Subject: Solar car for our metal construction sets

Hello,

We make metal construction sets for children and run our own metal and plastics shops. We want a small solar-powered car that a child of eight or more can build with the hand tools in the box. It has a driver at a steering wheel, though it need not steer. We plan 10,000 sets a year. Since we make and pack the pieces ourselves, fewer different pieces matter more to us than a few extra screws.

The frame pieces must fit our other sets: holes of 4.3 mm on a 10 mm pitch, with M4 screws and nuts. The finished car has to stand in our dealers' display case, 180 mm long, 110 mm wide and 120 mm high inside, with the panel at any tilt. It should weigh less than 400 g.

There is to be no battery. The solar supply is 2 V and 0.44 W in full sun. On a smooth, level floor the car should start by itself and reach at least 0.2 m/s. The child tilts the panel by hand through at least 35 degrees, and it must stay where it is put. It must also take a downward push of 10 N from a child's hand. The gears must run properly without the child having to set them, and the driver must stay in his seat when the car is turned over.

The car will be left on sunny window sills, so allow for 5 to 60 °C. It must pass EN 71 as a toy and EN IEC 62115 as an electric toy.

Our cost target is 25 euros a set, packed, with the tooling spread over five years.

Regards,
Product management, construction sets

---

## What 0.44 W has to move

At the 400 g limit the car weighs 3.9 N. With plain 4 mm axles, 50 mm wheels and a friction coefficient of 0.2, the bearings cost 0.2 × 2/25 = 1.6 % of that. I allow 1 % for rolling. The car then needs about 0.10 N at the floor.

I take a small 3 V brushed motor. On this supply I expect 0.5 mN m at 1,600 rpm and 1.4 mN m at the start, both to be tested. With 14.4 to 1 in three meshes at 90 % each:

- Running: 0.5 × 14.4 × 0.729 = 5.2 mN m, or 0.21 N at the wheels.
- Starting: 1.4 × 14.4 × 0.729 = 14.7 mN m, or 0.59 N.
- Speed: 1,600/14.4 = 111 rpm, or 0.29 m/s.

The other load cases are a 10 N push on the panel and a thumb pressing the driver into his seat.

## Main choices

| Question | Taken | Alternative | Why it loses |
|---|---|---|---|
| Reduction | 3 × 3 × 1.6 = 14.4 | 3 × 1.6 = 4.8 | Starts with only 0.22 N, so it needs almost half of full sun; 14.4 needs about a sixth |
| Sides | Strips braced into a triangle | One pressed side plate | Leaves little to build and fits no other model |
| Panel | Hinged over the motor | Fixed on the bonnet | Cannot tilt, and would hide the steering wheel |
| Gear centres | Set by one moulding | Set by the motor's bracket alone | The bracket can slide in the rail's slots until the gears jam |
| Axle bearings | The rails' own holes | Four ball bearings | They save at most 0.06 N, and the cost target has no room for them |

## A frame that holds its shape with single screws

Strips are 9.8 mm wide, so they lie side by side on the 10 mm pitch, and 0.8 mm thick. Each rail is an angle with 15 holes. The axles run in the second and thirteenth, which gives a wheelbase of 110 mm.

Rail, front post, nose rail and upright form a four-bar with one screw at each corner, which could fold. A stay 50 mm between holes closes a triangle with 40 mm of upright and 40 mm of rail. The lengths then fix every angle, and the child measures nothing.

The upright has seven holes, like the strips across the car. One die therefore makes five pieces per set.

## Gear centres that need no setting

The open pair has module 1, with 25 and 40 teeth, at 32.8 mm between centres. Tips meet roots at 13.6 + 18.6 = 32.2 mm. A motor held only by its bracket could slide back 7 mm in the rail's slots, which brings the centres to 32.0 mm.

So the gear motor's cover runs out into an eye around the rear axle. The eye is bored 4.6 mm on a 4 mm axle, which keeps the centres within 0.3 mm. The addendum is 1.1 modules instead of 1.0. At 33.1 mm the contact ratio is then still about 1.25.

Acetal gears and an ABS cover grow by nearly the same amount: about 0.14 and 0.12 mm over this distance from 20 to 60 °C.

Along the axle, the eye stops the axle gear on one side. On the other, the child could lock it where it rubs on the left rail's flange, only 2.8 mm away. A loose sleeve 7.7 mm long, between the gear's hub and the rail, stops it 1.2 mm short of that.

Eye and rail leave 9.6 mm for the sleeve. M4 screws in 4.3 mm holes change this by up to 0.3 mm at the motor's bracket. Between the rails they allow 0.6 mm at the rear strip, which can grow to 1.3 mm at the axle. The gear so has 0.3 to 3.5 mm of play. At worst 1 mm of the teeth's width meshes, and the 0.7 N at the start bends them with about 2 MPa.

## Inside the motor can

Two stages of module 0.5, each with 10 and 30 teeth, fit with the motor in a can 32.6 mm across. Motor and output shaft are in line. The cluster gear turns on a 2 mm pin, and the output shaft runs in an oil-soaked bronze bush. At the start the output wheel carries 1.4 × 9 × 0.81 = 10 mN m, or 10/7.5 = 1.3 N at its teeth.

The cluster is PA6 and its partners are acetal, since unlike plastics wear each other less. The two open gears are both acetal, which I accept at less than 1 N on their teeth.

The can is held in three places:

- The eye sets its distance from the axle.
- A bracket on the right rail stops it turning and sliding.
- A band on the rear cross strip steadies its middle.

## Panel, tilt and wiring

Four silicon cells in series give 2 V. Their 30 cm² receive 3.0 W in full sun, so 0.44 W asks for 15 % efficiency.

The panel turns on two M4 pivots, each with a wave washer under a lock nut. At about 27 g, with its centre up to 28 mm from the pivots, it needs 7 N mm to hold it. Four rubbing faces at a mean radius of 3.3 mm and a friction coefficient of 0.15 ask for about 4 N from each washer.

The socket sits in a cradle under the tray, which takes the push and pull of the plug. Two leads run in a loop on the right, away from the open gears, and enter the can through a grommet with a cable tie behind it. A 100 nF capacitor suppresses the motor. The panel cannot give more than about 0.22 A, so there is no fuse.

## Driver and seat

The driver's fork snaps through a slot in the seat, with 0.4 mm of catch on each side. The steering wheel in front of him blocks the way out. The seat stands on an angle 1.2 mm thick, because 0.8 mm would bend when he is pressed in.

## Materials and processes at 10,000 sets

| Pieces | Material | Process | What it asks of the shape |
|---|---|---|---|
| Strips, floor plate, wheel discs | DC01, nickel | Stamping | Flat, one thickness, repeated holes |
| Rails, brackets, clip | DC01, nickel | Stamping and bending | Inside bend radius 0.8 mm |
| Motor can | DC01, nickel | Deep drawing | Rounded floor edge |
| Axles | C45, nickel | Cut from drawn wire | Plain, chamfered rod |
| Wheel hubs, output shaft | C10C, nickel | Cold heading | Stepped and round |
| Gear hub | Lead-free C45, nickel | Turning | Collar, spigot and bore on one axis |
| Open gears, gear sleeve, output wheel, motor pinion | Acetal | Injection moulding | Even walls |
| Cluster gear | PA6 | Injection moulding | Both toothings from one side |
| Gear cover and frame | ABS | Injection moulding | Draft; the two are cemented |
| Tray, seat, figure, steering wheel | ASA | Injection moulding | Draft and thin shells; ASA stands sunlight |

Motor, solar laminate, bush, pin, connector and all fasteners are bought.

## What the factory builds and what the child builds

The factory rivets hubs into discs, cements the figure, glues the laminate into its tray and closes the gear motor. The child then works in this order:

1. Rails, floor plate, rear strip and sides, then the front strip.
2. Gear motor, lowered in and slid forward onto the rear strip, then the rear axle through rails, eye, axle gear and sleeve, and the front axle. Only then are bracket and clip screwed down, so the axle lines up the motor. With the rear axle standing out about equally on both sides, the axle gear's screw is tightened.
3. Seat, driver, dash, bonnet and steering wheel.
4. Pivots, panel and plug, then wheels, with a little play at the rails.

For service, the plug parts panel and motor, and the frame unscrews. The gear motor's frame and cover are cemented and are replaced as one unit, motor included.

## Check against the brief

Three changes called for below are still missing from the model that follows, and it can't be released until all three are in.

- **Display case:** met. The length is 160 mm and the width 96 mm. The height is 107 mm with the panel fully raised; the helmet reaches 100 mm.
- **Mass under 400 g:** estimated at 345 to 380 g, to be tested by weighing. At 380 g, 20 g are left for the changes.
- **Fit with other sets:** met for the frame pieces, with 4.3 mm holes, 10 mm pitch and M4.
- **Built by a child of eight with hand tools:** to be tested. It takes a screwdriver, a spanner and a small hex key, and some nuts sit in tight places.
- **Few different pieces:** no number was set. There are 33 different made pieces, with the axle gear's sleeve; using the seven-hole strip as the upright saves one. The changes add a switch to the bought pieces.
- **Supply of 2 V and 0.44 W; self-start; 0.2 m/s:** to be tested. I calculate 0.29 m/s and nearly six times the force needed at the start. Hot cells lose voltage.
- **Tilt of 35 degrees:** met, with 43 degrees from the motor clip to the helmet. Staying put is to be tested.
- **10 N on the panel:** to be tested. With all of it on one side, the panel's bracket sees about 90 MPa.
- **No gear setting:** met for the centres, not yet shown along the axle. The eye holds 32.5 to 33.1 mm between the gears and the teeth accept 32.2 to 33.35 mm. Along the axle, eye and sleeve keep the gear in mesh with 0.3 to 3.5 mm of play, wherever the frame's screws sit in their holes, so the child only tightens its screw. The 0.3 mm leaves out the tolerances of bends, mouldings and hub; they have to be added up, and the sleeve's length set to suit.
- **Driver stays in:** to be tested.
- **5 to 60 °C, EN 71, EN IEC 62115:** EN 71 is missed; the rest is to be tested. The open gears can pinch: the motor gives only 14.7/20 = 0.7 N at the teeth, but a car pushed by hand can give more. A moulded guard on the gear cover must keep fingers out of the mesh; its shape has to be worked out so that both gears still go in and a hex key reaches the axle gear's screw.
- **25 euros:** not costed. Pieces, packing and the tooling's share over 50,000 sets have to be added up before release. The shared strip die, plain bearings and lack of a fuse serve it; the sleeve, the guard, the switch and a stiffer seat angle add to it.

Weak spots I accept, except for the second and the last:

- The axle gear clears the floor by only 3.9 mm.
- The seat's angle starts to bend at about 7 N on the driver's chest. His fork takes about 6 N to go in, and a child's thumb can easily press harder. The angle needs thicker sheet or a pressed rib, sized for that thumb.
- The driver comes out only after the dash is unscrewed.
- Only shade or the plug stops the car. On a sunny window sill it can drive off and fall on a child, and that I don't accept. Safe parking in the sun is missed: it takes a switch in one of the motor's leads, within easy reach. Where the switch is fastened, and how its leads keep clear of the open gears and the tilting panel, has to be worked out.

design.py (build123d, millimetres) builds the pieces and their assembly, and ends with product, the parts list, where each made piece names the folder of its shop programs. Its other words: bodies: what moves as one, the first standing still; joins: how the copies of a body hold; joints: a tree, each at 0 in the pose drawn; holds_by: the pair that keeps a setting, or hand, or load; flexible: thin and springy; couples: gears, screws, belts and cables; rolls: how it runs on the floor; cables: drawn only; order: each copy with the way it comes from, and how far; show: about six seconds of the product at work; along: threaded on before the wire is fixed; yearly: how many are made in a year; spec: the ratings, loads, sizes and flows of such a product; drives: what moves each axis; tolerances: datums, sizes and fits that matter, by piece. Part 1 of 2:

FILE: design.py
"""Solar buggy from a metal construction kit: x to the rear, y to the driver's right, origin under the front axle."""
from itertools import count
from math import acos, asin, atan2, cos, degrees, dist, pi, radians, sin, tan

from build123d import *


# Kit system
PITCH = 10
HOLE = 4.3
WIDTH = 9.8  # of every strip
SHEET = 0.8
BEND_R = 0.8
CORNER_R = 1.5  # of plates and rails
LEG = 6.8  # from a bracket's first hole to the outside of its other leg
SHORT_LEG, LONG_LEG = 5.6, 8.2  # the same on the motor's and the module's brackets
SCREW_D, SCREW_HEAD_D, SCREW_HEAD_H = 4, 7, 2.5
SCREW_SHORT, SCREW_MODULE, SCREW_MEDIUM, SCREW_LONG = 6, 8, 12, 16
NUT_FLATS, NUT_H = 7, 2
LOCK_NUT_HEX, LOCK_NUT_H, LOCK_NUT_COLLAR_D = 3.2, 5, 6.6  # ISO 10511, on the module's pivots
WASHER_D, WASHER_T = 9, 0.8  # ISO 7089
WAVE_T, WAVE_HIGH = 0.5, 1.25  # DIN 137 wave washers, 2 high when free: their sheet and their working height
CROSS_HOLES = 7  # front strip, dash, floor and rear cross strip

# Frame
RAIL_HOLES, RAIL_FLANGE = 15, 13.3
RAIL_SLOTS = 3
POST_HOLES, BONNET_HOLES, NOSE_HOLES = 3, 5, 9
UPRIGHT_HOLES = CROSS_HOLES
STAY_HOLES = 6
UPRIGHT_X, STAY_X, FLOOR_X, REAR_STRIP_X = 60, 100, 30, 80
KNOT_ON_UPRIGHT = 4 * PITCH  # where nose rail, upright and stay meet
FLOOR_ROWS = 3
BONNET_Y = 20
SEAT_BRACKET_HOLES, SEAT_BRACKET_T = 3, 1.2  # holes in each leg

# Wheels and axles
WHEEL_D, WHEELBASE = 50, 110
WHEEL_RINGS = [(10, 6), (20, 12)]  # radius, holes
WHEEL_TURNS = {"front left": 30, "front right": 46, "rear left": 24, "rear right": 10}  # where each is clamped
AXLE_D, AXLE_L, AXLE_CHAMFER = 4, 95, 0.4
END_PLAY = 0.6
HUB_D, HUB_BORE, HUB_CHAMFER = 10, 4.1, 0.3
WHEEL_HUB_L, WHEEL_SPIGOT_D = 8.7, 5.6
WHEEL_HUB_NOSE = 2  # a chamfer that clears the ends of post and stay
RIVET_RIM_D, RIVET_RIM_H = 6.6, 0.5
GEAR_HUB_L, GEAR_SPIGOT_D = 6, 6
GEAR_SLEEVE_D, GEAR_SLEEVE_L = 8, 7.7  # loose on the axle; the gear keeps some play wherever the frame's screws sit in their holes
SET_SCREW_D, SET_SCREW_L = 3, 3

# Blue gears
MODULE, DRIVE_TEETH, AXLE_TEETH, GEAR_W, BACKLASH = 1, 25, 40, 4.5, 0.26
PRESSURE_ANGLE = 20
ADDENDUM, DEDENDUM, MESH_PLAY = 1.1, 1.4, 0.3  # deep teeth, set this much apart: they run from 32.2 to 33.35 between centres
GEAR_Y = -21.5  # their outer faces
MESH_ANGLE = 102.5  # from the rear axle to the output shaft
GEAR_WEB, GEAR_BOSS_D = 1.9, 9.6
GEAR_GAP = 1.5  # from their rims to the gear cover
DRIVE_RECESS_D, DRIVE_WEB_HOLE, DRIVE_WEB_R = 17.4, 2.4, 6.75
AXLE_RECESS_D, AXLE_WEB_HOLE, AXLE_WEB_R = 33, 6.5, 11.3
PRESS = 0.08  # interference of a knurl or bush in plastic
LAND = 2.8  # of a moulded seat is straight; the rest has draft

# Gear motor, along z from the cover's outer face, with x toward the rear axle
CAN_BORE, CAN_R = 31, 1.6
CAN_D = CAN_BORE + 2 * SHEET
OUTPUT_X = -3  # motor and output shaft stand in line, off the can's axis
FINE_MODULE, PINION_TEETH, WHEEL_TEETH, FINE_SHIFT, FINE_BACKLASH = 0.5, 10, 30, 0.3, 0.12
CLUSTER_X = OUTPUT_X + FINE_MODULE * (PINION_TEETH + WHEEL_TEETH) / 2
PLAY = 0.2  # along the shafts
COVER_T, COVER_SKIRT, COVER_WALL = 2.5, 3, 1.5
EYE_BORE = 4.6  # the cover's eye round the rear axle keeps the blue gears' centres within 0.3
SPIGOT_D = CAN_BORE - 0.25  # of cover and frame in the can
BUSH_D, BUSH_BORE, BUSH_L = 8, 4, 6
OUTPUT_WHEEL_Z, OUTPUT_WHEEL_W = BUSH_L + PLAY, 3
CLUSTER_Z, CLUSTER_PINION_W, CLUSTER_WHEEL_W = OUTPUT_WHEEL_Z - 0.3, 4, 2.5
PINION_Z, PINION_W = CLUSTER_Z + CLUSTER_PINION_W, 3.5
PINION_BORE, PINION_BORE_BAND = 1.9, [0, 0.065]  # pressed on the motor's smooth shaft of 2
PIN_D, PIN_L, PIN_Z, PIN_HOLE = 2, 12, 3.2, 2.05  # the pin is shut in between cover and frame
PIN_ROOM = 12.7  # between its holes' floors; it takes the longest pin of ISO 2338
SHAFT_HEAD_D, SHAFT_HEAD_H, SHAFT_DIMPLE_D, SHAFT_DIMPLE = 6, 1, 3.6, 0.7
SHAFT_SEAT_D, SHAFT_JOURNAL_D, SHAFT_END_D = 4.4, 3.96, 3.2
MOTOR_D, MOTOR_L, MOTOR_CAP, MOTOR_TABS, MOTOR_TAB_Y = 24.4, 12.3, 2.5, 2.5, 8  # size 300
MOTOR_SHAFT_D, MOTOR_SHAFT_L, MOTOR_BOSS_D, MOTOR_BOSS_H, MOTOR_SCREW_Y = 2, 8, 6, 1.2, 8.5
MOTOR_Z = PINION_Z + MOTOR_SHAFT_L
MOTOR_SCREW_L, MOTOR_WASHER_D = 4, 5  # the screws enter the motor by 1.5
FRAME_T, GATE_FLAT_X = 2, 14.4
PILLAR_D, PILOT_D, PILOT_DEPTH, TAPPING_HOLE = 4.4, 1.7, 6.6, 2.4
FRONT_PILLARS = [(2.5, 11), (2.5, -11)]
REAR_PILLARS = [(11.2, 4.6), (11.2, -4.6)]
DOWEL_D, DOWEL_DEPTH = 3.2, 3  # the front pillars' ends, cemented into the cover
GROMMET_X, GROMMET_HOLE, GROMMET_FLANGE = 3, 4, 1.2
CAPACITOR_X = -8.5
CLIP_Y, CLIP_HEEL_X = 10, 7
MOTOR_BRACKET_HOLES, MOTOR_BRACKET_X, MOTOR_BRACKET_H = 4, 106, 15.5  # on the right rail
LEAD_D = 1.1
TIE_W, TIE_T, TIE_HEAD = 2.5, 1, (5, 4.7, 3.6)  # a cable tie 2.5 x 100

# Solar module, along x from its screws
PANEL_TILT, TILT_RANGE = 22.5, [-9, 34]  # from the motor's clip to the helmet
TRAY_L, TRAY_W, TRAY_H, TRAY_FRONT, TRAY_WALL = 58.5, 87, 4.4, 3.6, 1.5
TRAY_PAD_D, TRAY_PAD_H = 6.8, 0.6  # under the screws' heads
LAMINATE_L, LAMINATE_W, LAMINATE_T = 52, 70, 2.5
CELLS, CELL_L, CELL_W, CELL_GAP, CELL_T, RIBBON_W = 4, 48, 15.8, 0.8, 0.3, 1.2
SOCKET_X, SOCKET_Y, SOCKET, POLE_PITCH = 19, 30, (7.6, 4.2, 20), 2.5  # JST RCY, two poles, on edge under the tray
PLUG, PLUG_DEPTH, PLUG_KEY = (5.4, 2.6, 14.5), 6, 1
CRADLE_H, CRADLE_WALL, CRADLE_SLOT = 6, 1.2, 2.9  # the tray's pocket for the socket, whose ends take the plug's push and pull
PAD_X, PAD_D, PAD_PITCH, PAD_WINDOW = 7, 4, 5, (13, 10)  # solder pads on the laminate's back

# Seat, along z forward from its screw hole at the back
SEAT_W, SEAT_TOP_W, SEAT_BOTTOM, SEAT_WAIST, SEAT_TOP, SEAT_CROWN_R = 34, 28, -10, 13, 25, 60
SEAT_BACK_T, SEAT_PANEL_T, SEAT_WALL, SEAT_BOLSTER = 6.5, 5, 1.8, 4
SEAT_PAN_L, SEAT_PAN_TOP, SEAT_PAN_T, SEAT_PAN_RISE = 28, -5.2, 2.9, 1.3
SEAT_RIBS, SEAT_RIB_PITCH, SEAT_RIB_L, SEAT_RIB_H, SEAT_HEEL_R = 7, 3.7, 22, 0.4, 4
SEAT_BOSS_D = 7.6  # round its screw and round the slot
SEAT_SLOT_Y, SEAT_SLOT, SEAT_SLOT_L = 10, (4.4, 2.8), 5.7  # for the driver's fork

# Driver, along z forward from his seam, y up from the seat
DRIVER_X, DRIVER_WALL, DRIVER_DRAFT = 61.5, 1.4, 1.5
CHEST_Y, CHEST_W, CHEST_H, CHEST_FRONT, CHEST_BACK = 17, 25, 23, 11, 8.6
HIPS_W, HIPS_FRONT, HIPS_BACK = 20.4, 8.4, 6.6
ARM = (9.3, 15.8, 7.4, 15, 5.4)  # x, y, diameter, front, back
DRIVER_LEG = (7.4, 3.15, 6.2, 26, 0)
DRIVER_PINS, DRIVER_PIN_D = [(0, 6), (0, 21)], 2
FORK_W, FORK_H, PRONG_T = 4.3, 2.5, 1.1  # two prongs on his back snap through the seat's slot with about 6 N
BARB, BARB_IN, BARB_OUT, BARB_NOSE = 0.45, 25, 30, 1.1  # height, slopes going in and coming out, length of the lead-in
HEAD_X, HEAD_D, HEAD_H = 57.2, 15.2, 10.5
NECK_D, NECK_L = 5.6, 4
HELMET_D, HELMET_CHIN_D, HELMET_WIDEST, HELMET_H = 20.8, 17.6, 10, 17.6
VISOR_ANGLE, VISOR_H, VISOR_Z = 96, 6, 5.4
PEAK, PEAK_TOP = 0.6, 15  # the brow over the opening

# Steering wheel
RIM_R, RIM_D, RIM_Z = 12.5, 3, 8.3
SPOKES, SPOKE_W, SPOKE_D, STEERING_HUB_D, STEERING_HUB_L = 3, 3.2, 2, 8, 9.6


def span(holes):
    return (holes - 1) * PITCH


def polar(radius, angle, centre=(0, 0)):
    return centre[0] + radius * cos(radians(angle)), centre[1] + radius * sin(radians(angle))


def slope(a, b):
    return degrees(atan2(b[1] - a[1], b[0] - a[0]))


def apex(a, to_a, b, to_b):
    """Where strips of these lengths from a and b meet, left of the line from a to b."""
    base = dist(a, b)
    return polar(to_a, slope(a, b) + degrees(acos((to_a**2 + base**2 - to_b**2) / (2 * to_a * base))), a)


# The strips' lengths set the side frame: its corners as (x, z)
AXLE_Z = WHEEL_D / 2
RAIL_Y = span(CROSS_HOLES) / 2 + LEG + SHEET  # outer face
RAIL_TOP = AXLE_Z + LEG
DECK_Z = RAIL_TOP + SHEET
POST_FOOT, UPRIGHT_FOOT, STAY_FOOT = (-PITCH, AXLE_Z), (UPRIGHT_X, AXLE_Z), (STAY_X, AXLE_Z)
KNOT = apex(UPRIGHT_FOOT, KNOT_ON_UPRIGHT, STAY_FOOT, span(STAY_HOLES))
NOSE = apex(POST_FOOT, span(POST_HOLES), KNOT, span(NOSE_HOLES))
DASH = polar(span(BONNET_HOLES), slope(NOSE, KNOT), NOSE)
PIVOT = polar(span(UPRIGHT_HOLES), slope(UPRIGHT_FOOT, KNOT), UPRIGHT_FOOT)
PIVOT_Y = RAIL_Y - NUT_H - WASHER_T - SHEET  # the module's brackets turn inside a nut and a washer
PANEL_SCREW_Y = PIVOT_Y + SHORT_LEG
BONNET_ANGLE = slope(NOSE, KNOT) + degrees(asin(SHEET / span(BONNET_HOLES)))  # the bonnet strips lie on top of the dash
CENTRES = MODULE * (DRIVE_TEETH + AXLE_TEETH) / 2 + MESH_PLAY
EYE_X = OUTPUT_X + CENTRES
OUTPUT, CAN_AXIS = (polar(reach, MESH_ANGLE, (WHEELBASE, AXLE_Z)) for reach in (CENTRES, EYE_X))
CAN_ANGLE = MESH_ANGLE + 180
COVER_Y, CAN_END_Y = GEAR_Y + GEAR_W + GEAR_GAP, span(CROSS_HOLES) / 2 - SHORT_LEG
CAN_FLOOR_Z = CAN_END_Y - COVER_Y - SHEET  # inside, with room for the leads and their tie
CAN_L = CAN_FLOOR_Z + SHEET - COVER_T - 2 * PLAY
SEAT_FOOT_X = FLOOR_X + span(FLOOR_ROWS)
SEAT_REACH = LEG + span(SEAT_BRACKET_HOLES)
SEAT_X, SEAT_Z = SEAT_FOOT_X + SEAT_REACH - SHEET, DECK_Z + SEAT_REACH
SEAT_LEVEL = SEAT_PAN_TOP - SEAT_BACK_T * tan(radians(1))  # what the driver sits on
SHOULDER, FORK_Y, FORK_ROOT = CHEST_Y + CHEST_H / 2, SEAT_SLOT_Y - SEAT_LEVEL, DRIVER_X - SEAT_X + SEAT_SLOT_L
TIE_Z = CAN_FLOOR_Z - GROMMET_FLANGE - TIE_HEAD[1] / 2  # a pull on the leads draws the tie against the grommet
TRAY_MIDDLE, LAMINATE_TOP = TRAY_L / 2 - TRAY_FRONT, TRAY_WALL + LAMINATE_T

# The output shaft's half section (r, z)
SHAFT_SEAT_L, SHAFT_STEP = GEAR_W, COVER_Y - GEAR_Y + OUTPUT_WHEEL_Z
SHAFT_L = SHAFT_STEP + OUTPUT_WHEEL_W
SHAFT_PROFILE = [(0, SHAFT_DIMPLE), (SHAFT_DIMPLE_D / 2 - 0.3, SHAFT_DIMPLE), (SHAFT_DIMPLE_D / 2, 0), (SHAFT_HEAD_D / 2 - 0.2, 0),
                 (SHAFT_HEAD_D / 2, 0.2), (SHAFT_HEAD_D / 2, SHAFT_HEAD_H), (SHAFT_SEAT_D / 2, SHAFT_HEAD_H),
                 (SHAFT_SEAT_D / 2, SHAFT_SEAT_L), (SHAFT_JOURNAL_D / 2, SHAFT_SEAT_L + 0.4), (SHAFT_JOURNAL_D / 2, SHAFT_STEP - 0.2),
                 (SHAFT_JOURNAL_D / 2 - 0.2, SHAFT_STEP), (SHAFT_END_D / 2, SHAFT_STEP), (SHAFT_END_D / 2, SHAFT_L - 0.3),
                 (SHAFT_END_D / 2 - 0.3, SHAFT_L), (0, SHAFT_L)]

# The motor clip's middle line in (x, z), from the hole in the rear cross strip's top
CLIP_CENTRE, CLIP_R = (CAN_AXIS[0] - REAR_STRIP_X, CAN_AXIS[1] - DECK_Z), (CAN_D + SHEET) / 2
CLIP_LEG_X, CLIP_HEEL = CLIP_CENTRE[0] - CLIP_R, (CLIP_HEEL_X, -1.5 * SHEET)
CLIP_RISE = slope(CLIP_HEEL, CLIP_CENTRE) - degrees(asin(CLIP_R / dist(CLIP_HEEL, CLIP_CENTRE)))  # of its lower leg
CLIP_END = polar(CLIP_R, CLIP_RISE - 90, CLIP_CENTRE)

# The can's two screws in the motor bracket's upright leg, as (y, z)
CAN_SCREWS = [(MOTOR_BRACKET_X - x, z - RAIL_TOP)
              for x, z in (polar(across, CAN_ANGLE - 90, polar(along, CAN_ANGLE, CAN_AXIS)) for along, across in REAR_PILLARS)]

# The brackets: first hole of the leg along x and of the leg along z, holes in each leg, sheet
BRACKET = (LEG, LEG, 1, SHEET)
MODULE_BRACKET = (LONG_LEG, SHORT_LEG, 1, SHEET)  # the long leg lifts the module's nut over the upright's end
SEAT_BRACKET = (LEG - SHEET + SEAT_BRACKET_T, LEG, SEAT_BRACKET_HOLES, SEAT_BRACKET_T)

UP = (Align.CENTER, Align.CENTER, Align.MIN)
DOWN = (Align.CENTER, Align.CENTER, Align.MAX)


# ---------------------------------------------------------------- stamped pieces

def flat_strip(holes):
    with BuildPart() as strip:
        with BuildSketch():
            with Locations((span(holes) / 2, 0)):
                SlotCenterToCenter(span(holes), WIDTH)
                with GridLocations(PITCH, 0, holes, 1):
                    Circle(HOLE / 2, mode=Mode.SUBTRACT)
        extrude(amount=SHEET)
    return strip.part


def make_post():
    return flat_strip(POST_HOLES)


def make_bonnet_strip():
    return flat_strip(BONNET_HOLES)


def make_cross_strip():
    return flat_strip(CROSS_HOLES)


def make_upright():
    return flat_strip(UPRIGHT_HOLES)


def make_nose_rail():
    return flat_strip(NOSE_HOLES)


def make_stay():
    length = span(STAY_HOLES)
    with BuildPart() as stay:
        with BuildSketch():
            with Locations((length / 2, 0)):
                SlotCenterToCenter(length, WIDTH)
                SlotCenterToCenter(length - 2 * PITCH, HOLE, mode=Mode.SUBTRACT)
                with GridLocations(length, 0, 2, 1):
                    Circle(HOLE / 2, mode=Mode.SUBTRACT)
        extrude(amount=SHEET)
    return stay.part


def angle_section(along_x, along_z, sheet=SHEET):
    """A bent corner with its outside on the axes."""
    with BuildSketch() as section:
        Polygon((0, 0), (along_x, 0), (along_x, sheet), (sheet, sheet), (sheet, along_z), (0, along_z), align=None)
        fillet(section.vertices().sort_by_distance((sheet, sheet, 0))[0], BEND_R)
        fillet(section.vertices().sort_by_distance((0, 0, 0))[0], BEND_R + sheet)
    return section.sketch


def angle_bracket(first_x, first_z, holes, sheet):
    with BuildPart() as bracket:
        extrude(Plane.XZ * angle_section(first_x + span(holes) + WIDTH, first_z + span(holes) + WIDTH, sheet), WIDTH / 2, both=True)
        for leg, first in ((Plane.XY, first_x), (Plane.ZY, first_z)):
            reach = first + span(holes)
            with BuildSketch(leg):
                with Locations((reach + WIDTH, 0)):
                    Rectangle(2 * WIDTH, 2 * WIDTH)
                with Locations((reach, 0)):
                    Circle(WIDTH / 2, mode=Mode.SUBTRACT)
                with Locations([(first + k * PITCH, 0) for k in range(holes)]):
                    Circle(HOLE / 2)
            extrude(amount=2 * sheet, both=True, mode=Mode.SUBTRACT)
    return bracket.part


def make_bracket():
    return angle_bracket(*BRACKET)


def make_module_bracket():
    return angle_bracket(*MODULE_BRACKET)


def make_seat_bracket():
    return angle_bracket(*SEAT_BRACKET)


def make_motor_bracket():
    """Along y; the foot lies along x, and the leg along z takes the can's two screws, which clock the gear motor."""
    with BuildPart() as bracket:
        extrude(Plane.XZ * angle_section(SHORT_LEG + WIDTH / 2, MOTOR_BRACKET_H), (span(MOTOR_BRACKET_HOLES) + WIDTH) / 2, both=True)
        fillet(bracket.edges().filter_by(Axis.Z).group_by(Axis.X)[-1], CORNER_R)
        fillet(bracket.edges().filter_by(Axis.X).group_by(Axis.Z)[-1], CORNER_R)
        with BuildSketch():
            with Locations((SHORT_LEG, 0)), GridLocations(0, PITCH, 1, MOTOR_BRACKET_HOLES):
                Circle(HOLE / 2)
        extrude(amount=SHEET, mode=Mode.SUBTRACT)
        with BuildSketch(Plane.YZ):
            with Locations(CAN_SCREWS):
                Circle(TAPPING_HOLE / 2)
        extrude(amount=SHEET, mode=Mode.SUBTRACT)
    return bracket.part


def make_rail():
    """Along y; the slotted flange lies along x, the web with the holes along z."""
    slot_pitch = RAIL_HOLES // RAIL_SLOTS * PITCH
    with BuildPart() as rail:
        extrude(Plane.XZ * angle_section(RAIL_FLANGE, LEG + WIDTH / 2), (span(RAIL_HOLES) + WIDTH) / 2, both=True)
        fillet(rail.edges().filter_by(Axis.Z).group_by(Axis.X)[-1], CORNER_R)
        fillet(rail.edges().filter_by(Axis.X).group_by(Axis.Z)[-1], CORNER_R)
        with BuildSketch():
            with Locations((LEG + SHEET, 0)), GridLocations(0, slot_pitch, 1, RAIL_SLOTS):
                SlotCenterToCenter(slot_pitch - PITCH, HOLE, rotation=90)
        extrude(amount=SHEET, mode=Mode.SUBTRACT)
        with BuildSketch(Plane.YZ):
            with Locations((0, LEG)), GridLocations(PITCH, 0, RAIL_HOLES, 1):
                Circle(HOLE / 2)
        extrude(amount=SHEET, mode=Mode.SUBTRACT)
    return rail.part


def make_floor_plate():
    with BuildPart() as plate:
        with BuildSketch():
            RectangleRounded(span(FLOOR_ROWS) + WIDTH, span(CROSS_HOLES) + WIDTH, CORNER_R)
            with GridLocations(PITCH, PITCH, FLOOR_ROWS, CROSS_HOLES):
                Circle(HOLE / 2, mode=Mode.SUBTRACT)
        extrude(amount=SHEET)
    return plate.part


def make_wheel_disc():
    with BuildPart() as disc:
        with BuildSketch():
            Circle(WHEEL_D / 2)
            Circle(WHEEL_SPIGOT_D / 2, mode=Mode.SUBTRACT)
            for radius, holes in WHEEL_RINGS:
                with PolarLocations(radius, holes):
                    Circle(HOLE / 2, mode=Mode.SUBTRACT)
        extrude(amount=SHEET)
    return disc.part


def make_motor_clip():
    """A band that steadies the can's middle. Its ears lie over and under the cross strip, and one screw draws them solid on it."""
    start = (CLIP_LEG_X, CLIP_CENTRE[1])
    with BuildPart() as clip:
        with BuildSketch(Plane.XZ):
            with BuildLine():
                FilletPolyline((-WIDTH, SHEET / 2), (CLIP_LEG_X, SHEET / 2), start, radius=BEND_R + SHEET / 2)
                ThreePointArc(start, polar(CLIP_R, 45, CLIP_CENTRE), CLIP_END)
                FilletPolyline(CLIP_END, CLIP_HEEL, (-WIDTH, CLIP_HEEL[1]), radius=BEND_R + SHEET / 2)
            trace(line_width=SHEET)
        extrude(amount=WIDTH / 2, both=True)
        with BuildSketch():
            with Locations((-WIDTH, 0)):
                Rectangle(2 * WIDTH, 2 * WIDTH)
            Circle(WIDTH / 2, mode=Mode.SUBTRACT)
            Circle(HOLE / 2)
        extrude(amount=3 * SHEET, both=True, mode=Mode.SUBTRACT)
    return clip.part


def make_motor_can():
    """Stands on its floor, open upward."""
    with BuildPart() as can:
        Cylinder(CAN_D / 2, CAN_L, align=UP)
        fillet(can.edges().sort_by(Axis.Z)[0], CAN_R + SHEET)
        offset(amount=-SHEET, openings=can.faces().sort_by(Axis.Z)[-1])
        with Locations([(GROMMET_X, 0)]):
            Hole(GROMMET_HOLE / 2)
        with Locations(REAR_PILLARS):
            Hole(TAPPING_HOLE / 2)
    return can.part


# ---------------------------------------------------------------- axles, hubs and shaft

def make_axle():
    with BuildPart() as axle:
        Cylinder(AXLE_D / 2, AXLE_L)
        chamfer(axle.edges().filter_by(GeomType.CIRCLE), AXLE_CHAMFER)
    return axle.part


def hub(length, nose, spigot_d, spigot_l):
    """A collar below z = 0 with a tapped hole along +x, and a spigot above; its knurl is drawn plain."""
    with BuildPart() as body:
        Cylinder(HUB_D / 2, length, align=DOWN)
        chamfer(body.edges().sort_by(Axis.Z)[0], nose)
        Cylinder(spigot_d / 2, spigot_l, align=UP)
        Hole(HUB_BORE / 2)
        with Locations(Plane.YZ.shift_origin((0, 0, -length / 2))):
            Cylinder(SET_SCREW_D / 2, HUB_D, align=UP, mode=Mode.SUBTRACT)
    return body.part


def make_wheel_hub():
    """As it is once its spigot has been riveted over the disc."""
    with BuildPart() as rim:
        with Locations((0, 0, SHEET)):
            Cylinder(RIVET_RIM_D / 2, RIVET_RIM_H, align=UP)
        fillet(rim.edges().sort_by(Axis.Z)[-1], RIVET_RIM_H * 0.8)
        Hole(HUB_BORE / 2)
        add(hub(WHEEL_HUB_L, WHEEL_HUB_NOSE, WHEEL_SPIGOT_D, SHEET))
    return rim.part


def make_gear_hub():
    with BuildPart() as turned:
        add(hub(GEAR_HUB_L, HUB_CHAMFER, GEAR_SPIGOT_D, GEAR_W))
        chamfer(turned.edges().group_by(Axis.Z)[-1].sort_by(SortBy.RADIUS)[-1], HUB_CHAMFER)
    return turned.part


def make_output_shaft():
    """Head on z = 0; then the knurled seat of the drive gear, the journal and the knurled end. The knurls are drawn plain."""
    with BuildPart() as shaft:
        with BuildSketch(Plane.XZ):
            Polygon(*SHAFT_PROFILE, align=None)
        revolve(axis=Axis.Z)
    return shaft.part


# ---------------------------------------------------------------- gears

def toothed(module, teeth, backlash, shift=0.0, addendum=1.0, dedendum=1.25):
    """An involute spur gear's outline, with a tooth on +x."""
    pitch_r, angle = module * teeth / 2, radians(PRESSURE_ANGLE)
    base, tip, root = pitch_r * cos(angle), pitch_r + module * (addendum + shift), pitch_r - module * (dedendum - shift)
    thickness = module * (pi / 2 + 2 * shift * tan(angle)) - backlash / 2

    def flank(radius, way, turn=0):
        roll = acos(min(base / radius, 1))
        return polar(radius, turn + way * degrees(thickness / 2 / pitch_r + tan(angle) - angle - tan(roll) + roll))

    foot = base if base > root + 0.2 * module else root
    with BuildLine() as tooth:
        for way in (-1, 1):
            ThreePointArc(*(flank(radius, way) for radius in (foot, (foot + tip) / 2, tip)))
            if foot > root:
                Line(flank(root, way), flank(foot, way))
        Line(flank(tip, -1), flank(tip, 1))
        Line(flank(root, 1), flank(root, -1, 360 / teeth))
    with BuildSketch() as outline:
        make_face([at * edge for at in PolarLocations(0, teeth).locations for edge in tooth.edges()])
    return outline.sketch


def pinion_teeth():
    return toothed(FINE_MODULE, PINION_TEETH, FINE_BACKLASH, FINE_SHIFT, addendum=0.85)


def wheel_teeth():
    return toothed(FINE_MODULE, WHEEL_TEETH, FINE_BACKLASH, -FINE_SHIFT)


def blue_gear(teeth, recess_d, hole_d, hole_r):
    """Outer face on z = 0, with a sunk web and four holes in it."""
    depth = (GEAR_W - GEAR_WEB) / 2
    with BuildPart() as gear:
        extrude(toothed(MODULE, teeth, BACKLASH, 0, ADDENDUM, DEDENDUM), GEAR_W, dir=(0, 0, 1))
        with BuildSketch(Plane.XZ):
            for face, floor in ((0, depth), (GEAR_W, GEAR_W - depth)):
                Polygon((GEAR_BOSS_D / 2, face), (recess_d / 2, face), (recess_d / 2 - 0.2, floor), (GEAR_BOSS_D / 2 + 0.2, floor), align=None)
        revolve(axis=Axis.Z, mode=Mode.SUBTRACT)
        with PolarLocations(hole_r, 4):
            Hole(hole_d / 2)
    return gear.part


def make_drive_gear():
    with BuildPart() as gear:
        add(blue_gear(DRIVE_TEETH, DRIVE_RECESS_D, DRIVE_WEB_HOLE, DRIVE_WEB_R))
        Hole((SHAFT_SEAT_D - PRESS) / 2)
        Cylinder(SHAFT_HEAD_D / 2 + 0.05, SHAFT_HEAD_H, align=UP, mode=Mode.SUBTRACT)
    return gear.part


def make_axle_gear():
    with BuildPart() as gear:
        add(blue_gear(AXLE_TEETH, AXLE_RECESS_D, AXLE_WEB_HOLE, AXLE_WEB_R))
        Hole((GEAR_SPIGOT_D - PRESS) / 2)
    return gear.part


def make_gear_sleeve():
    """Between the axle gear's hub and the left rail; it has draft."""
    with BuildPart() as sleeve:
        add(peg([(0, 0)], GEAR_SLEEVE_D, GEAR_SLEEVE_L, 0))
        add(peg([(0, 0)], HOLE, GEAR_SLEEVE_L, 0), mode=Mode.SUBTRACT)
    return sleeve.part


def make_motor_pinion():
    with BuildPart() as pinion:
        extrude(pinion_teeth(), PINION_W, dir=(0, 0, 1))
        Hole(PINION_BORE / 2)
    return pinion.part


def make_cluster_gear():
    with BuildPart() as cluster:
        extrude(pinion_teeth(), CLUSTER_PINION_W, dir=(0, 0, 1))
        extrude(Plane.XY.offset(CLUSTER_PINION_W) * wheel_teeth(), CLUSTER_WHEEL_W, dir=(0, 0, 1))
        Hole((PIN_D + 0.1) / 2)
    return cluster.part


def make_output_wheel():
    with BuildPart() as wheel:
        extrude(wheel_teeth(), OUTPUT_WHEEL_W, dir=(0, 0, 1))
        Hole((SHAFT_END_D - PRESS) / 2)
    return wheel.part


# ---------------------------------------------------------------- gear motor's housing

def peg(spots, tip_d, z_tip, z_root, taper=0.5):
    """Round pegs or core pins along z that thicken from tip to root."""
    root_d, low = tip_d + 2 * abs(z_root - z_tip) * tan(radians(taper)), min(z_tip, z_root)
    with BuildPart() as pegs:
        with Locations([(x, y, low) for x, y in spots]):
            Cone(*((tip_d / 2, root_d / 2) if z_tip < z_root else (root_d / 2, tip_d / 2)), abs(z_root - z_tip), align=UP)
    return pegs.part


def make_gear_cover():
    """It runs out into an eye round the rear axle, so that one piece sets both blue gears' axes."""
    flank = degrees(acos((CAN_D - GEAR_BOSS_D) / 2 / EYE_X))
    with BuildPart() as cover:
        with BuildSketch():
            with BuildLine():
                rim = ThreePointArc(*(polar(CAN_D / 2, angle) for angle in (flank, 180, -flank)))
                eye = ThreePointArc(*(polar(GEAR_BOSS_D / 2, angle, (EYE_X, 0)) for angle in (flank, 0, -flank)))
                Line(rim @ 0, eye @ 0)
                Line(rim @ 1, eye @ 1)
            make_face()
        extrude(amount=COVER_T, dir=(0, 0, 1))
        fillet(cover.edges().group_by(Axis.Z)[0], 0.8)
        add(peg([(OUTPUT_X, 0)], BUSH_D + 2 * COVER_WALL, PLAY - GEAR_GAP, 0, 3))  # the drive gear's boss runs against it
        add(peg([(EYE_X, 0)], EYE_BORE + 2 * COVER_WALL, END_PLAY / 2 - GEAR_GAP, 0, 3))  # and the axle gear's against this
        with Locations((EYE_X, 0, COVER_T)):
            CounterSinkHole(EYE_BORE / 2, EYE_BORE / 2 + 0.4, counter_sink_angle=90)
        with Locations((0, 0, COVER_T)):
            Cylinder(SPIGOT_D / 2, COVER_SKIRT, align=UP)
        chamfer(cover.edges().sort_by(Axis.Z)[-1], 0.4)
        add(peg([(0, 0)], SPIGOT_D - 2 * COVER_WALL, COVER_T, COVER_T + COVER_SKIRT, 1), mode=Mode.SUBTRACT)
        add(peg([(OUTPUT_X, 0)], BUSH_D + 2 * COVER_WALL, BUSH_L - PLAY, COVER_T, 1))
        add(peg([(CLUSTER_X, 0)], PILLAR_D, CLUSTER_Z - PLAY, COVER_T, 1))
        add(peg(FRONT_PILLARS, DOWEL_D + 2 * COVER_WALL, COVER_T + DOWEL_DEPTH, COVER_T, 1))
        with Locations((OUTPUT_X, 0)):
            Cylinder((BUSH_D - PRESS) / 2, LAND, align=UP, mode=Mode.SUBTRACT)
            Hole((BUSH_BORE + BUSH_D) / 4)
        add(peg([(OUTPUT_X, 0)], BUSH_D - PRESS, LAND, BUSH_L, 1), mode=Mode.SUBTRACT)
        with Locations((CLUSTER_X, 0, PIN_Z + PIN_L - PIN_ROOM)):
            Cylinder(PIN_HOLE / 2, PIN_L, align=UP, mode=Mode.SUBTRACT)
        add(peg(FRONT_PILLARS, DOWEL_D + 0.1, COVER_T, COVER_T + DOWEL_DEPTH), mode=Mode.SUBTRACT)
    return cover.part


def make_gear_frame():
    """The motor's plate, with pillars to the cover and to the can's floor."""
    front = MOTOR_Z - FRAME_T
    with BuildPart() as frame:
        with Locations((0, 0, front)):
            Cylinder(SPIGOT_D / 2, FRAME_T, align=UP)
        chamfer(frame.edges().sort_by(Axis.Z)[-1], 0.4)
        split(bisect_by=Plane.YZ.offset(GATE_FLAT_X), keep=Keep.BOTTOM)
        add(peg(FRONT_PILLARS, DOWEL_D, COVER_T, front))
        chamfer(frame.edges().group_by(Axis.Z)[0], 0.3)
        add(peg(REAR_PILLARS, PILLAR_D, CAN_FLOOR_Z, MOTOR_Z))
        chamfer(frame.edges().group_by(Axis.Z)[-1], 0.4)
        add(peg(REAR_PILLARS, PILOT_D, CAN_FLOOR_Z - PILOT_DEPTH, CAN_FLOOR_Z), mode=Mode.SUBTRACT)
        add(peg(REAR_PILLARS, PILLAR_D - FRAME_T, front + PILOT_DEPTH, front), mode=Mode.SUBTRACT)
        add(peg([(CLUSTER_X, 0)], PILLAR_D, CLUSTER_Z + CLUSTER_PINION_W + CLUSTER_WHEEL_W + PLAY, front, 1))
        with Locations((CLUSTER_X, 0, PIN_Z)):
            Cylinder(PIN_HOLE / 2, PIN_L, align=UP, mode=Mode.SUBTRACT)
        with Locations((OUTPUT_X, 0, front)):
            Hole((MOTOR_BOSS_D + 0.1) / 2)  # centres the boss of a size 300 motor
            with GridLocations(0, 2 * MOTOR_SCREW_Y, 1, 2):
                Cylinder(TAPPING_HOLE / 2, FRAME_T, align=UP, mode=Mode.SUBTRACT)
    return frame.part


# ---------------------------------------------------------------- solar module

def socket_cradle():
    """Below z = 0: two walls with hooked ends, between which leads and plug pass."""
    middle, length, width = (SOCKET_X + SOCKET[2] / 2, SOCKET_Y), SOCKET[2] + 0.1, SOCKET[1] + 0.1
    with BuildPart() as cradle:
        with BuildSketch(), Locations(middle):
            Rectangle(length + 2 * CRADLE_WALL, width + 2 * CRADLE_WALL)
            Rectangle(length, width, mode=Mode.SUBTRACT)
            Rectangle(2 * length, CRADLE_SLOT, mode=Mode.SUBTRACT)
        extrude(amount=-CRADLE_H, taper=0.7)
    return cradle.part


def make_panel_tray():
    with BuildPart() as tray:
        with BuildSketch():
            with Locations((TRAY_MIDDLE, 0)):
                RectangleRounded(TRAY_L, TRAY_W, CORNER_R)
        extrude(amount=TRAY_H, taper=1.5)
        with BuildSketch(Plane.XY.offset(TRAY_H)):
            with Locations((TRAY_MIDDLE, 0)):
                RectangleRounded(LAMINATE_L + 1, LAMINATE_W + 1, CORNER_R)
        extrude(amount=TRAY_WALL - TRAY_H, taper=1.5, mode=Mode.SUBTRACT)
        inner, outer = LAMINATE_W / 2 + 0.5 + TRAY_WALL, TRAY_W / 2 - TRAY_WALL
        first, last = HOLE / 2 + TRAY_WALL, TRAY_L - TRAY_FRONT - TRAY_WALL
        with BuildSketch():  # the wide rims are hollow below
            with Locations(((first + last) / 2, 0)), GridLocations(0, inner + outer, 1, 2):
                RectangleRounded(last - first, outer - inner, 0.8)
        extrude(amount=TRAY_H - TRAY_WALL, taper=1.5, mode=Mode.SUBTRACT)
        screws = [(0, -PANEL_SCREW_Y), (0, PANEL_SCREW_Y)]
        add(peg(screws, TRAY_PAD_D, TRAY_H + TRAY_PAD_H, TRAY_H, 3))
        add(peg(screws, HOLE, TRAY_H + TRAY_PAD_H, 0), mode=Mode.SUBTRACT)
        with BuildSketch(), Locations((SOCKET_X - CRADLE_WALL - 1 - PAD_WINDOW[0] / 2, SOCKET_Y)):
            RectangleRounded(*PAD_WINDOW, 1)
        extrude(amount=TRAY_WALL, mode=Mode.SUBTRACT)
        add(socket_cradle())
    return tray.part


def cell_field():
    with BuildSketch(Plane.XY.offset(LAMINATE_TOP)) as field:
        with Locations((TRAY_MIDDLE, 0)), GridLocations(0, CELL_W + CELL_GAP, 1, CELLS):
            Rectangle(CELL_L, CELL_W)
    return field.sketch


def make_cell_ribbons():
    """They join the cells in series and end in two pads on the back; drawn as one strip."""
    with BuildPart() as ribbons:
        with Locations((TRAY_MIDDLE, 0, LAMINATE_TOP)):
            Box(RIBBON_W, CELLS * (CELL_W + CELL_GAP), CELL_T, align=DOWN)
        with Locations((PAD_X, SOCKET_Y, TRAY_WALL)), GridLocations(0, PAD_PITCH, 1, 2):
            Cylinder(PAD_D / 2, 0.1, align=UP)
    return ribbons.part


def make_solar_cells():
    with BuildPart() as cells:
        extrude(cell_field(), -CELL_T)
        add(make_cell_ribbons(), mode=Mode.SUBTRACT)
    return cells.part


def make_solar_laminate():
    with BuildPart() as laminate:
        with BuildSketch(Plane.XY.offset(TRAY_WALL)):
            with Locations((TRAY_MIDDLE, 0)):
                RectangleRounded(LAMINATE_L, LAMINATE_W, CORNER_R)
        extrude(amount=LAMINATE_T)
        extrude(cell_field(), -CELL_T, mode=Mode.SUBTRACT)
        add(make_cell_ribbons(), mode=Mode.SUBTRACT)
    return laminate.part


# ---------------------------------------------------------------- cockpit

def seat_outline(inset, corner, bottom):
    """The seat's back from the front, drawn in by inset."""
    half, top, shoulder = SEAT_W / 2 - inset, SEAT_TOP - inset, SEAT_TOP_W / 2 - inset
    with BuildSketch() as outline:
        Polygon((-half, bottom), (half, bottom), (half, SEAT_WAIST), (shoulder, top + 1), (-shoulder, top + 1), (-half, SEAT_WAIST), align=None)
        with Locations((0, SEAT_TOP - SEAT_CROWN_R)):
            Circle(SEAT_CROWN_R - inset, mode=Mode.INTERSECT)
        fillet(outline.vertices().filter_by(lambda vertex: vertex.Y > SEAT_WAIST + 1 and abs(vertex.X) > 1), corner)
        fillet(outline.vertices().filter_by_position(Axis.Y, SEAT_WAIST - 0.1, SEAT_WAIST + 0.1), 30 - inset)
    return outline.sketch


def pan_section(z):
    """The cushion between its two bolsters; it thins toward the front by its draft."""
    thin = z * tan(radians(1))
    side, top, under = SEAT_W / 2 - thin, SEAT_PAN_TOP - thin, SEAT_PAN_TOP - SEAT_PAN_T + thin
    skirt, bottom, valley = SEAT_W / 2 - SEAT_PAN_T + thin, SEAT_BOTTOM + thin, SEAT_W / 2 - SEAT_BOLSTER - 2
    right = [(valley, top), (valley + 2.5, top + SEAT_PAN_RISE), (side, top + SEAT_PAN_RISE), (side, bottom), (skirt, bottom), (skirt, under)]
    with BuildSketch(Plane.XY.offset(z)) as section:
        Polygon(*reversed(right), *[(-x, y) for x, y in right], align=None)
        crown = section.vertices().group_by(Axis.Y)[-1].sort_by(Axis.X)
        fillet([crown[0], crown[-1]], 2.2 - thin)
    return section.sketch


def seat_hollow():
    """The back is hollow from behind and from below."""
    depth = SEAT_PANEL_T - SEAT_WALL
    with BuildPart() as hollow:
        loft([Plane.XY.offset(z) * seat_outline(SEAT_WALL + z * tan(radians(1.5)), 3.2, SEAT_BOTTOM - 1) for z in (0, depth)], ruled=True)
    return hollow.part


def seat_heel():
    """What the round between back and cushion takes away."""
    with BuildPart() as heel:
        with BuildSketch(Plane.YZ):
            with Locations((SEAT_BOTTOM, 0)):
                Rectangle(2 * SEAT_HEEL_R, 2 * SEAT_HEEL_R)
            with Locations((SEAT_BOTTOM + SEAT_HEEL_R - 0.3, SEAT_HEEL_R)):
                Circle(SEAT_HEEL_R + 0.1, mode=Mode.SUBTRACT)
        extrude(amount=SEAT_W, both=True)
    return heel.part


def seat_slot():
    """It widens toward the driver."""
    with BuildPart() as slot:
        with BuildSketch(), Locations((0, SEAT_SLOT_Y)):
            Rectangle(*SEAT_SLOT)
        extrude(amount=SEAT_SLOT_L, taper=-1)
    return slot.part


def make_seat():
    with BuildPart() as seat:
        extrude(seat_outline(0, 5, SEAT_BOTTOM), SEAT_BACK_T, dir=(0, 0, 1), taper=1)
        fillet(seat.faces().sort_by(Axis.Z)[-1].edges().filter_by(lambda edge: edge.center().Y > SEAT_BOTTOM + 1), 2)
        extrude(Plane.XY.offset(SEAT_BACK_T) * seat_outline(SEAT_BOLSTER - 0.8, 3, SEAT_PAN_TOP - 2), SEAT_BACK_T - SEAT_PANEL_T,
                dir=(0, 0, -1), taper=35, mode=Mode.SUBTRACT)
        loft([pan_section(0), pan_section(SEAT_PAN_L)], ruled=True)
        with BuildSketch(Plane.YZ):
            with Locations([(SEAT_TOP - SEAT_BOLSTER - 2 - k * SEAT_RIB_PITCH, SEAT_PANEL_T + SEAT_RIB_H - 1) for k in range(SEAT_RIBS)]):
                Circle(1)
        extrude(amount=SEAT_RIB_L / 2, both=True)
        add(seat_hollow(), mode=Mode.SUBTRACT)
        add(seat_heel(), mode=Mode.SUBTRACT)
        add(peg([(0, 0), (0, SEAT_SLOT_Y)], SEAT_BOSS_D, 0, SEAT_PANEL_T - SEAT_WALL, 1))
        add(peg([(0, SEAT_SLOT_Y)], SEAT_BOSS_D, SEAT_SLOT_L, SEAT_PANEL_T, 3))
        with Locations((0, 0, SEAT_PANEL_T)):
            Cylinder(SEAT_BOSS_D / 2, 1, align=UP, mode=Mode.SUBTRACT)
            Hole(HOLE / 2)
        add(peg([(0, 0)], HOLE, SEAT_PANEL_T - LAND, 0, 1), mode=Mode.SUBTRACT)
        add(seat_slot(), mode=Mode.SUBTRACT)
    return seat.part


def driver_form(way, wall=0.0):
    """The figure in front of his seam (way 1) or behind it (way -1); with wall, the room inside."""
    chest_depth, hips_depth = (CHEST_FRONT, HIPS_FRONT) if way > 0 else (CHEST_BACK, HIPS_BACK)
    with BuildPart() as chest:
        Sphere(1, rotation=(0, 90, 0))
        scale(by=(CHEST_W / 2 - wall, CHEST_H / 2 - wall, chest_depth - wall))
    with BuildPart() as form:
        with BuildSketch(Plane.XZ.offset(-CHEST_Y)):
            Ellipse(HIPS_W / 2 - wall, hips_depth - wall)
        extrude(amount=CHEST_Y + 1)
        split(bisect_by=Plane((0, wall, 0), z_dir=(0, 1, -way * tan(radians(DRIVER_DRAFT)))))
        with Locations((0, CHEST_Y)):
            add(chest.part)
        split(bisect_by=Plane.XY, keep=Keep.TOP if way > 0 else Keep.BOTTOM)
        for x, y, d, front, back in (ARM, DRIVER_LEG):
            if length := (front if way > 0 else back):
                with BuildPart(Pos(-x, y), Pos(x, y)) as limb:
                    add(peg([(0, 0)], d - 2 * wall - 2 * (length - wall) * tan(radians(DRIVER_DRAFT)), way * (length - wall), 0, DRIVER_DRAFT))
                    tip = limb.edges().filter_by(GeomType.CIRCLE).sort_by(SortBy.RADIUS)[0]
                    fillet(tip, 0.85 * tip.radius)
    return form.part


def driver_shell(way):
    with BuildPart() as shell:
        add(driver_form(way))
        add(driver_form(way, DRIVER_WALL), mode=Mode.SUBTRACT)
    return shell.part


def neck_hole():
    with BuildPart() as hole:
        with Locations(Plane((0, SHOULDER - NECK_L - 1, DRIVER_X - HEAD_X), z_dir=(0, 1, 0))):
            Cylinder(NECK_D / 2 + 0.03, 2 * NECK_L, align=UP)
    return hole.part


def make_driver_front():
    with BuildPart() as front:
        add(driver_shell(1))
        add(neck_hole(), mode=Mode.SUBTRACT)
        for pin, depth in zip(DRIVER_PINS, (HIPS_FRONT, CHEST_FRONT - 0.9)):
            add(peg([pin], DRIVER_PIN_D + 2, 0, depth - 0.9, 1))
            add(peg([pin], DRIVER_PIN_D + 0.02, depth - DRIVER_WALL - 0.2, 0), mode=Mode.SUBTRACT)
    return front.part


def fork_underside():
    """It has draft."""
    return Plane((0, FORK_Y - FORK_H / 2, FORK_ROOT), z_dir=(0, 1, tan(radians(1))))


def driver_fork():
    """A pad that stops on the seat, and two prongs whose barbs lie relaxed behind it."""
    outer, inner, behind = FORK_W / 2, FORK_W / 2 - PRONG_T, FORK_ROOT - SEAT_SLOT_L
    crest = behind - BARB / tan(radians(BARB_OUT))
    tip = (outer + BARB - BARB_NOSE * tan(radians(BARB_IN)), crest - BARB_NOSE)
    with BuildPart() as fork:
        with BuildSketch(Plane.XZ.offset(-FORK_Y)):
            Polygon(tip, (outer + BARB, crest), (outer, behind), (outer, FORK_ROOT), (inner, FORK_ROOT), (inner, tip[1]), align=None)
            mirror(about=Plane.YZ)
            with Locations((0, FORK_ROOT)):
                Rectangle(FORK_W + 4 * BARB, DRIVER_WALL, align=(Align.CENTER, Align.MIN))
        extrude(amount=FORK_H / 2, both=True)
        split(bisect_by=fork_underside())
    return fork.part


def make_driver_back():
    with BuildPart() as back:
        add(driver_shell(-1))
        for pin, depth in zip(DRIVER_PINS, (HIPS_BACK, CHEST_BACK - 0.6)):
            add(peg([pin], DRIVER_PIN_D, 2, 0.9 - depth))
        add(driver_fork())
    return back.part


def make_driver_head():
    """A cup on its neck; the helmet closes it."""
    with BuildPart() as head:
        add(peg([(0, 0)], HEAD_D - 2 * HEAD_H * tan(radians(1)), HEAD_H, 0, 1))
        with Locations((0, 0, -NECK_L)):
            Cylinder(NECK_D / 2, NECK_L, align=UP)
        chamfer(head.edges().sort_by(Axis.Z)[0], 0.4)
        add(peg([(0, 0)], HEAD_D - 3.8, DRIVER_WALL + 0.2, HEAD_H, 1), mode=Mode.SUBTRACT)
        add(peg([(0, 0)], NECK_D - 2.6, DRIVER_WALL - NECK_L, DRIVER_WALL + 0.2, 1), mode=Mode.SUBTRACT)
    return head.part


def helmet_shell():
    def dome(radius, foot, top):
        return Bezier((radius, foot), (radius, foot + 0.55 * (top - foot)), (0.55 * radius, top), (0, top))

    mouth = HEAD_D / 2 + 0.04
    seat = mouth - HEAD_H * tan(radians(1))
    with BuildPart() as helmet:
        with BuildSketch(Plane.XZ):
            with BuildLine():
                crown, lining = dome(HELMET_D / 2, HELMET_WIDEST, HELMET_H), dome(seat - 0.4, HEAD_H, HELMET_H - 2.2)
                cheek = ThreePointArc(crown @ 0, (HELMET_D / 2 - 0.45, HELMET_WIDEST / 2), (HELMET_CHIN_D / 2, 0))
                Polyline(cheek @ 1, (mouth, 0), (seat, HEAD_H), lining @ 0)
                Line(lining @ 1, crown @ 1)
            make_face()
        revolve(axis=Axis.Z)
        with BuildSketch(Plane.XZ.rotated((0, 0, 180 - VISOR_ANGLE / 2))):
            with BuildLine():
                brow = (HELMET_D / 2 + PEAK, HELMET_WIDEST)
                under = Polyline((HEAD_D / 2 + 1, HELMET_WIDEST + 2), (HEAD_D / 2 + 1, VISOR_Z), (brow[0] - PEAK, VISOR_Z), brow)
                top = TangentArc(brow, (HEAD_D / 2 - 0.4, PEAK_TOP), tangent=(-0.05, 1))
                Line(top @ 1, under @ 0)
            make_face()
        revolve(axis=Axis.Z, revolution_arc=VISOR_ANGLE)
    return helmet.part


def visor(reach):
    """The opening for the face: a wedge that widens outward."""
    inner, outer = (VISOR_H / 2 + (r - HELMET_D / 2) * tan(radians(3)) for r in (HEAD_D / 4, reach))
    with BuildPart() as window:
        with BuildSketch(Plane.XZ.rotated((0, 0, 180 - VISOR_ANGLE / 2))):
            with Locations((0, VISOR_Z)):
                Polygon((HEAD_D / 4, -inner), (reach, -outer), (reach, outer), (HEAD_D / 4, inner), align=None)
        revolve(axis=Axis.Z, revolution_arc=VISOR_ANGLE)
    return window.part


def make_helmet():
    """Stands on its rim and looks along -x."""
    with BuildPart() as helmet:
        add(helmet_shell())
        add(visor(HELMET_D), mode=Mode.SUBTRACT)
    return helmet.part


def make_steering_wheel():
    """The hub's foot stands on z = 0; a spoke lies along -x."""
    with BuildPart() as wheel:
        with BuildSketch(Plane.XZ):
            with Locations((RIM_R, RIM_Z)):
                Circle(RIM_D / 2)
            Polygon((HOLE / 2 + 0.1, 0), (STEERING_HUB_D / 2 - 0.2, 0), (STEERING_HUB_D / 2, RIM_Z), (STEERING_HUB_D / 2 - 0.05, STEERING_HUB_L),
                    (HOLE / 2, STEERING_HUB_L), align=None)
        revolve(axis=Axis.Z)
        for k in range(SPOKES):
            with BuildSketch(Plane((0, 0, RIM_Z), x_dir=(0, 0, 1), z_dir=polar(1, (k + 0.5) * 360 / SPOKES)).offset(HOLE / 2 + 0.5)):
                RectangleRounded(SPOKE_D, SPOKE_W, 0.8)
            extrude(amount=RIM_R - HOLE / 2 - 0.7)
    return wheel.part


# ---------------------------------------------------------------- bought pieces

def pan_screw(d, length, head_d, head_h, point=0.0):
    """The head bears on z = 0, and has a cross recess."""
    with BuildPart() as screw:
        Cylinder(head_d / 2, head_h, align=UP)
        fillet(screw.edges().sort_by(Axis.Z)[-1], head_h / 2)
        Cylinder(d / 2, length, align=DOWN)
        chamfer(screw.edges().sort_by(Axis.Z)[0], point or d / 8)
        for plane in (Plane.XZ, Plane.YZ):
            with BuildSketch(plane):
                Polygon((-0.15 * d, 0.3 * head_h), (0.15 * d, 0.3 * head_h), (0.55 * d, head_h), (-0.55 * d, head_h), align=None)
            extrude(amount=0.12 * d, both=True, mode=Mode.SUBTRACT)
    return screw.part


def make_screw(length=SCREW_SHORT):
    with BuildPart() as screw:
        add(pan_screw(SCREW_D, length, SCREW_HEAD_D, SCREW_HEAD_H))
        with Locations((0, 0, SCREW_HEAD_H)):
            Box(SCREW_HEAD_D + 1, 1, 1.1, align=DOWN, mode=Mode.SUBTRACT)
    return screw.part


def make_module_screw():
    return make_screw(SCREW_MODULE)


def make_medium_screw():
    return make_screw(SCREW_MEDIUM)


def make_long_screw():
    return make_screw(SCREW_LONG)


def make_motor_screw():
    return pan_screw(2, MOTOR_SCREW_L, 4, 1.6)


def make_tapping_screw():
    return pan_screw(2.2, 6.5, 4.2, 1.8, point=0.8)


def make_nut(height=NUT_H):
    corner = NUT_FLATS / 2 / cos(radians(30))
    with BuildPart() as nut:
        with BuildSketch(Plane.XZ):
            Polygon((SCREW_D / 2, 0), (NUT_FLATS / 2 - 0.05, 0), (corner + 0.05, 0.4), (corner + 0.05, height - 0.4),
                    (NUT_FLATS / 2 - 0.05, height), (SCREW_D / 2, height), align=None)
        revolve(axis=Axis.Z)
        with BuildSketch():
            RegularPolygon(corner, 6)
        extrude(amount=height, mode=Mode.INTERSECT)
    return nut.part


def make_lock_nut():
    """The collar holds its nylon ring."""
    with BuildPart() as nut:
        with Locations((0, 0, LOCK_NUT_HEX)):
            Cylinder(LOCK_NUT_COLLAR_D / 2, LOCK_NUT_H - LOCK_NUT_HEX, align=UP)
        fillet(nut.edges().sort_by(Axis.Z)[-1], 0.7)
        Hole(SCREW_D / 2)
        add(make_nut(LOCK_NUT_HEX))
    return nut.part


def flat_ring(bore, outside, thickness):
    with BuildPart() as ring:
        Cylinder(outside / 2, thickness, align=UP)
        Hole(bore / 2)
    return ring.part


def make_washer():
    return flat_ring(HOLE, WASHER_D, WASHER_T)


def make_pivot_washer():
    """Three waves, pressed half way."""
    wave = (WAVE_HIGH - WAVE_T) / 2
    with BuildPart() as washer:
        edges = [Edge.make_spline([(*polar(d / 2, angle), wave + wave * cos(radians(3 * angle))) for angle in range(0, 360, 10)], periodic=True)
                 for d in (HOLE, WASHER_D)]
        extrude(Face.make_surface_from_curves(*edges), amount=WAVE_T, dir=(0, 0, 1))
    return washer.part

def make_motor_washer():
    """A wave washer, drawn flat under its screw."""
    return flat_ring(2.2, MOTOR_WASHER_D, WAVE_T)


def make_set_screw():
    with BuildPart() as screw:
        Cylinder(SET_SCREW_D / 2, SET_SCREW_L, align=DOWN)
        chamfer(screw.edges().sort_by(Axis.Z)[0], 0.35)
        with BuildSketch():
            RegularPolygon(0.75, 6, major_radius=False)
        extrude(amount=-1.2, mode=Mode.SUBTRACT)
    return screw.part


def make_gear_pin():
    with BuildPart() as pin:
        Cylinder(PIN_D / 2, PIN_L, align=UP)
        chamfer(pin.edges().filter_by(GeomType.CIRCLE), 0.2)
    return pin.part


def make_output_bush():
    with BuildPart() as bush:
        Cylinder(BUSH_D / 2, BUSH_L, align=UP)
        Hole(BUSH_BORE / 2)
        chamfer(bush.edges().filter_by(GeomType.CIRCLE), 0.2)
    return bush.part


def make_motor():
    """Its front lies on z = 0, and its shaft points to +z."""
    with BuildPart() as motor:
        Cylinder(MOTOR_D / 2, MOTOR_L - MOTOR_CAP, align=DOWN)
        fillet(motor.edges().sort_by(Axis.Z)[-1], 0.9)
        Cylinder(MOTOR_D / 2 - 0.5, MOTOR_L, align=DOWN)
        Cylinder(MOTOR_BOSS_D / 2, MOTOR_BOSS_H, align=UP)
        Cylinder(MOTOR_SHAFT_D / 2 + 0.02, 2 * MOTOR_BOSS_H + 2, mode=Mode.SUBTRACT)
        with GridLocations(0, 2 * MOTOR_SCREW_Y, 1, 2):
            Cylinder(1, 6, mode=Mode.SUBTRACT)
        with Locations((0, 0, -MOTOR_L)):
            Cylinder(MOTOR_BOSS_D / 2, MOTOR_TABS / 2, align=DOWN)
            with GridLocations(0, 2 * MOTOR_TAB_Y, 1, 2):
                Box(2.4, 0.4, MOTOR_TABS, align=DOWN)
    return motor.part


def make_motor_shaft():
    with BuildPart() as shaft:
        with Locations((0, 0, MOTOR_SHAFT_L)):
            Cylinder(MOTOR_SHAFT_D / 2, MOTOR_SHAFT_L + MOTOR_BOSS_H + 0.9, align=DOWN)
        chamfer(shaft.edges().sort_by(Axis.Z)[-1], 0.2)
    return shaft.part


def make_capacitor():
    """A ceramic disc whose leads are bent out to the motor's terminals."""
    reach = OUTPUT_X - CAPACITOR_X
    with BuildPart() as capacitor:
        Cylinder(2, 2)
        fillet(capacitor.edges().filter_by(GeomType.CIRCLE), 0.8)
        for side in (-1, 1):
            with BuildLine():
                lead = FilletPolyline((0, side), (0, side * (MOTOR_TAB_Y + 0.45)), (reach + 1, side * (MOTOR_TAB_Y + 0.45)), radius=1.5)
            with BuildSketch(Plane(lead @ 0, z_dir=lead % 0)):
                Circle(0.25)
            sweep()
    return capacitor.part


def make_grommet():
    """The can's outer face lies on z = 0."""
    with BuildPart() as grommet:
        with Locations((0, 0, 0), (0, 0, -SHEET - GROMMET_FLANGE)):
            Cylinder(3.25, GROMMET_FLANGE, align=UP)
        fillet(grommet.edges().filter_by(GeomType.CIRCLE), 0.45)
        Cylinder(GROMMET_HOLE / 2, SHEET, align=DOWN)
        Hole(1.25)
    return grommet.part


def make_cable_tie():
    """Drawn tight round the two leads, which run along y; its tail is cut flush."""
    length, width, height = TIE_HEAD
    with BuildPart() as tie:
        with Locations((-LEAD_D - TIE_T / 2, 0, -LEAD_D - height / 2)):
            Box(length, width, height)
            fillet(tie.edges().filter_by(Axis.Z), length / 5)
            fillet(tie.faces().sort_by(Axis.Z)[0].edges(), TIE_T / 3)
            Box(TIE_T * 2, TIE_W + 0.6, height, mode=Mode.SUBTRACT)
            Box(TIE_T, TIE_W, height)
        with BuildSketch(Plane.XZ):
            Circle(LEAD_D + TIE_T)
            Rectangle(LEAD_D + TIE_T, LEAD_D + TIE_T, align=Align.MAX)
            Circle(LEAD_D, mode=Mode.SUBTRACT)
            Rectangle(LEAD_D, LEAD_D, align=Align.MAX, mode=Mode.SUBTRACT)
        extrude(amount=TIE_W / 2, both=True)
    return tie.part


def make_socket():
    """The leads enter its back at z = 0; the slot takes the plug's key."""
    with BuildPart() as socket:
        Box(*SOCKET, align=UP)
        with Locations((0, 0, SOCKET[2] - PLUG_DEPTH)):
            Box(*PLUG, align=UP, mode=Mode.SUBTRACT)
            with Locations((SOCKET[0] / 2, 0)):
                Box(SOCKET[0], PLUG_KEY + 0.2, PLUG_DEPTH, align=UP, mode=Mode.SUBTRACT)
    return socket.part


def make_plug():
    """Its nose lies on z = 0, and the leads leave at the top, behind a ridge for the fingers."""
    width, thickness, height = PLUG
    with BuildPart() as plug:
        Box(width + 0.02, thickness + 0.02, height, align=UP)
        chamfer(plug.edges().group_by(Axis.Z)[0], 0.3)
        with Locations((width / 2, 0, 0.5)):
            Box(1.4, PLUG_KEY, height - 0.5, align=UP)
        with Locations((0, 0, height)):
            Box(width, thickness + 1.1, 0.8, align=DOWN)
    return plug.part


# ---------------------------------------------------------------- places

SIDES = (-1, 1)  # left, right


def place(origin, x_dir, z_dir):
    return Location(Plane(tuple(origin), x_dir=tuple(x_dir), z_dir=tuple(z_dir)))


def upright_plane(point, angle, y, way):
    """At point (x, z) and y; x rises by angle from the rear, z points to the side way."""
    return place((point[0], y, point[1]), (cos(radians(angle)), 0, sin(radians(angle))), (0, way, 0))
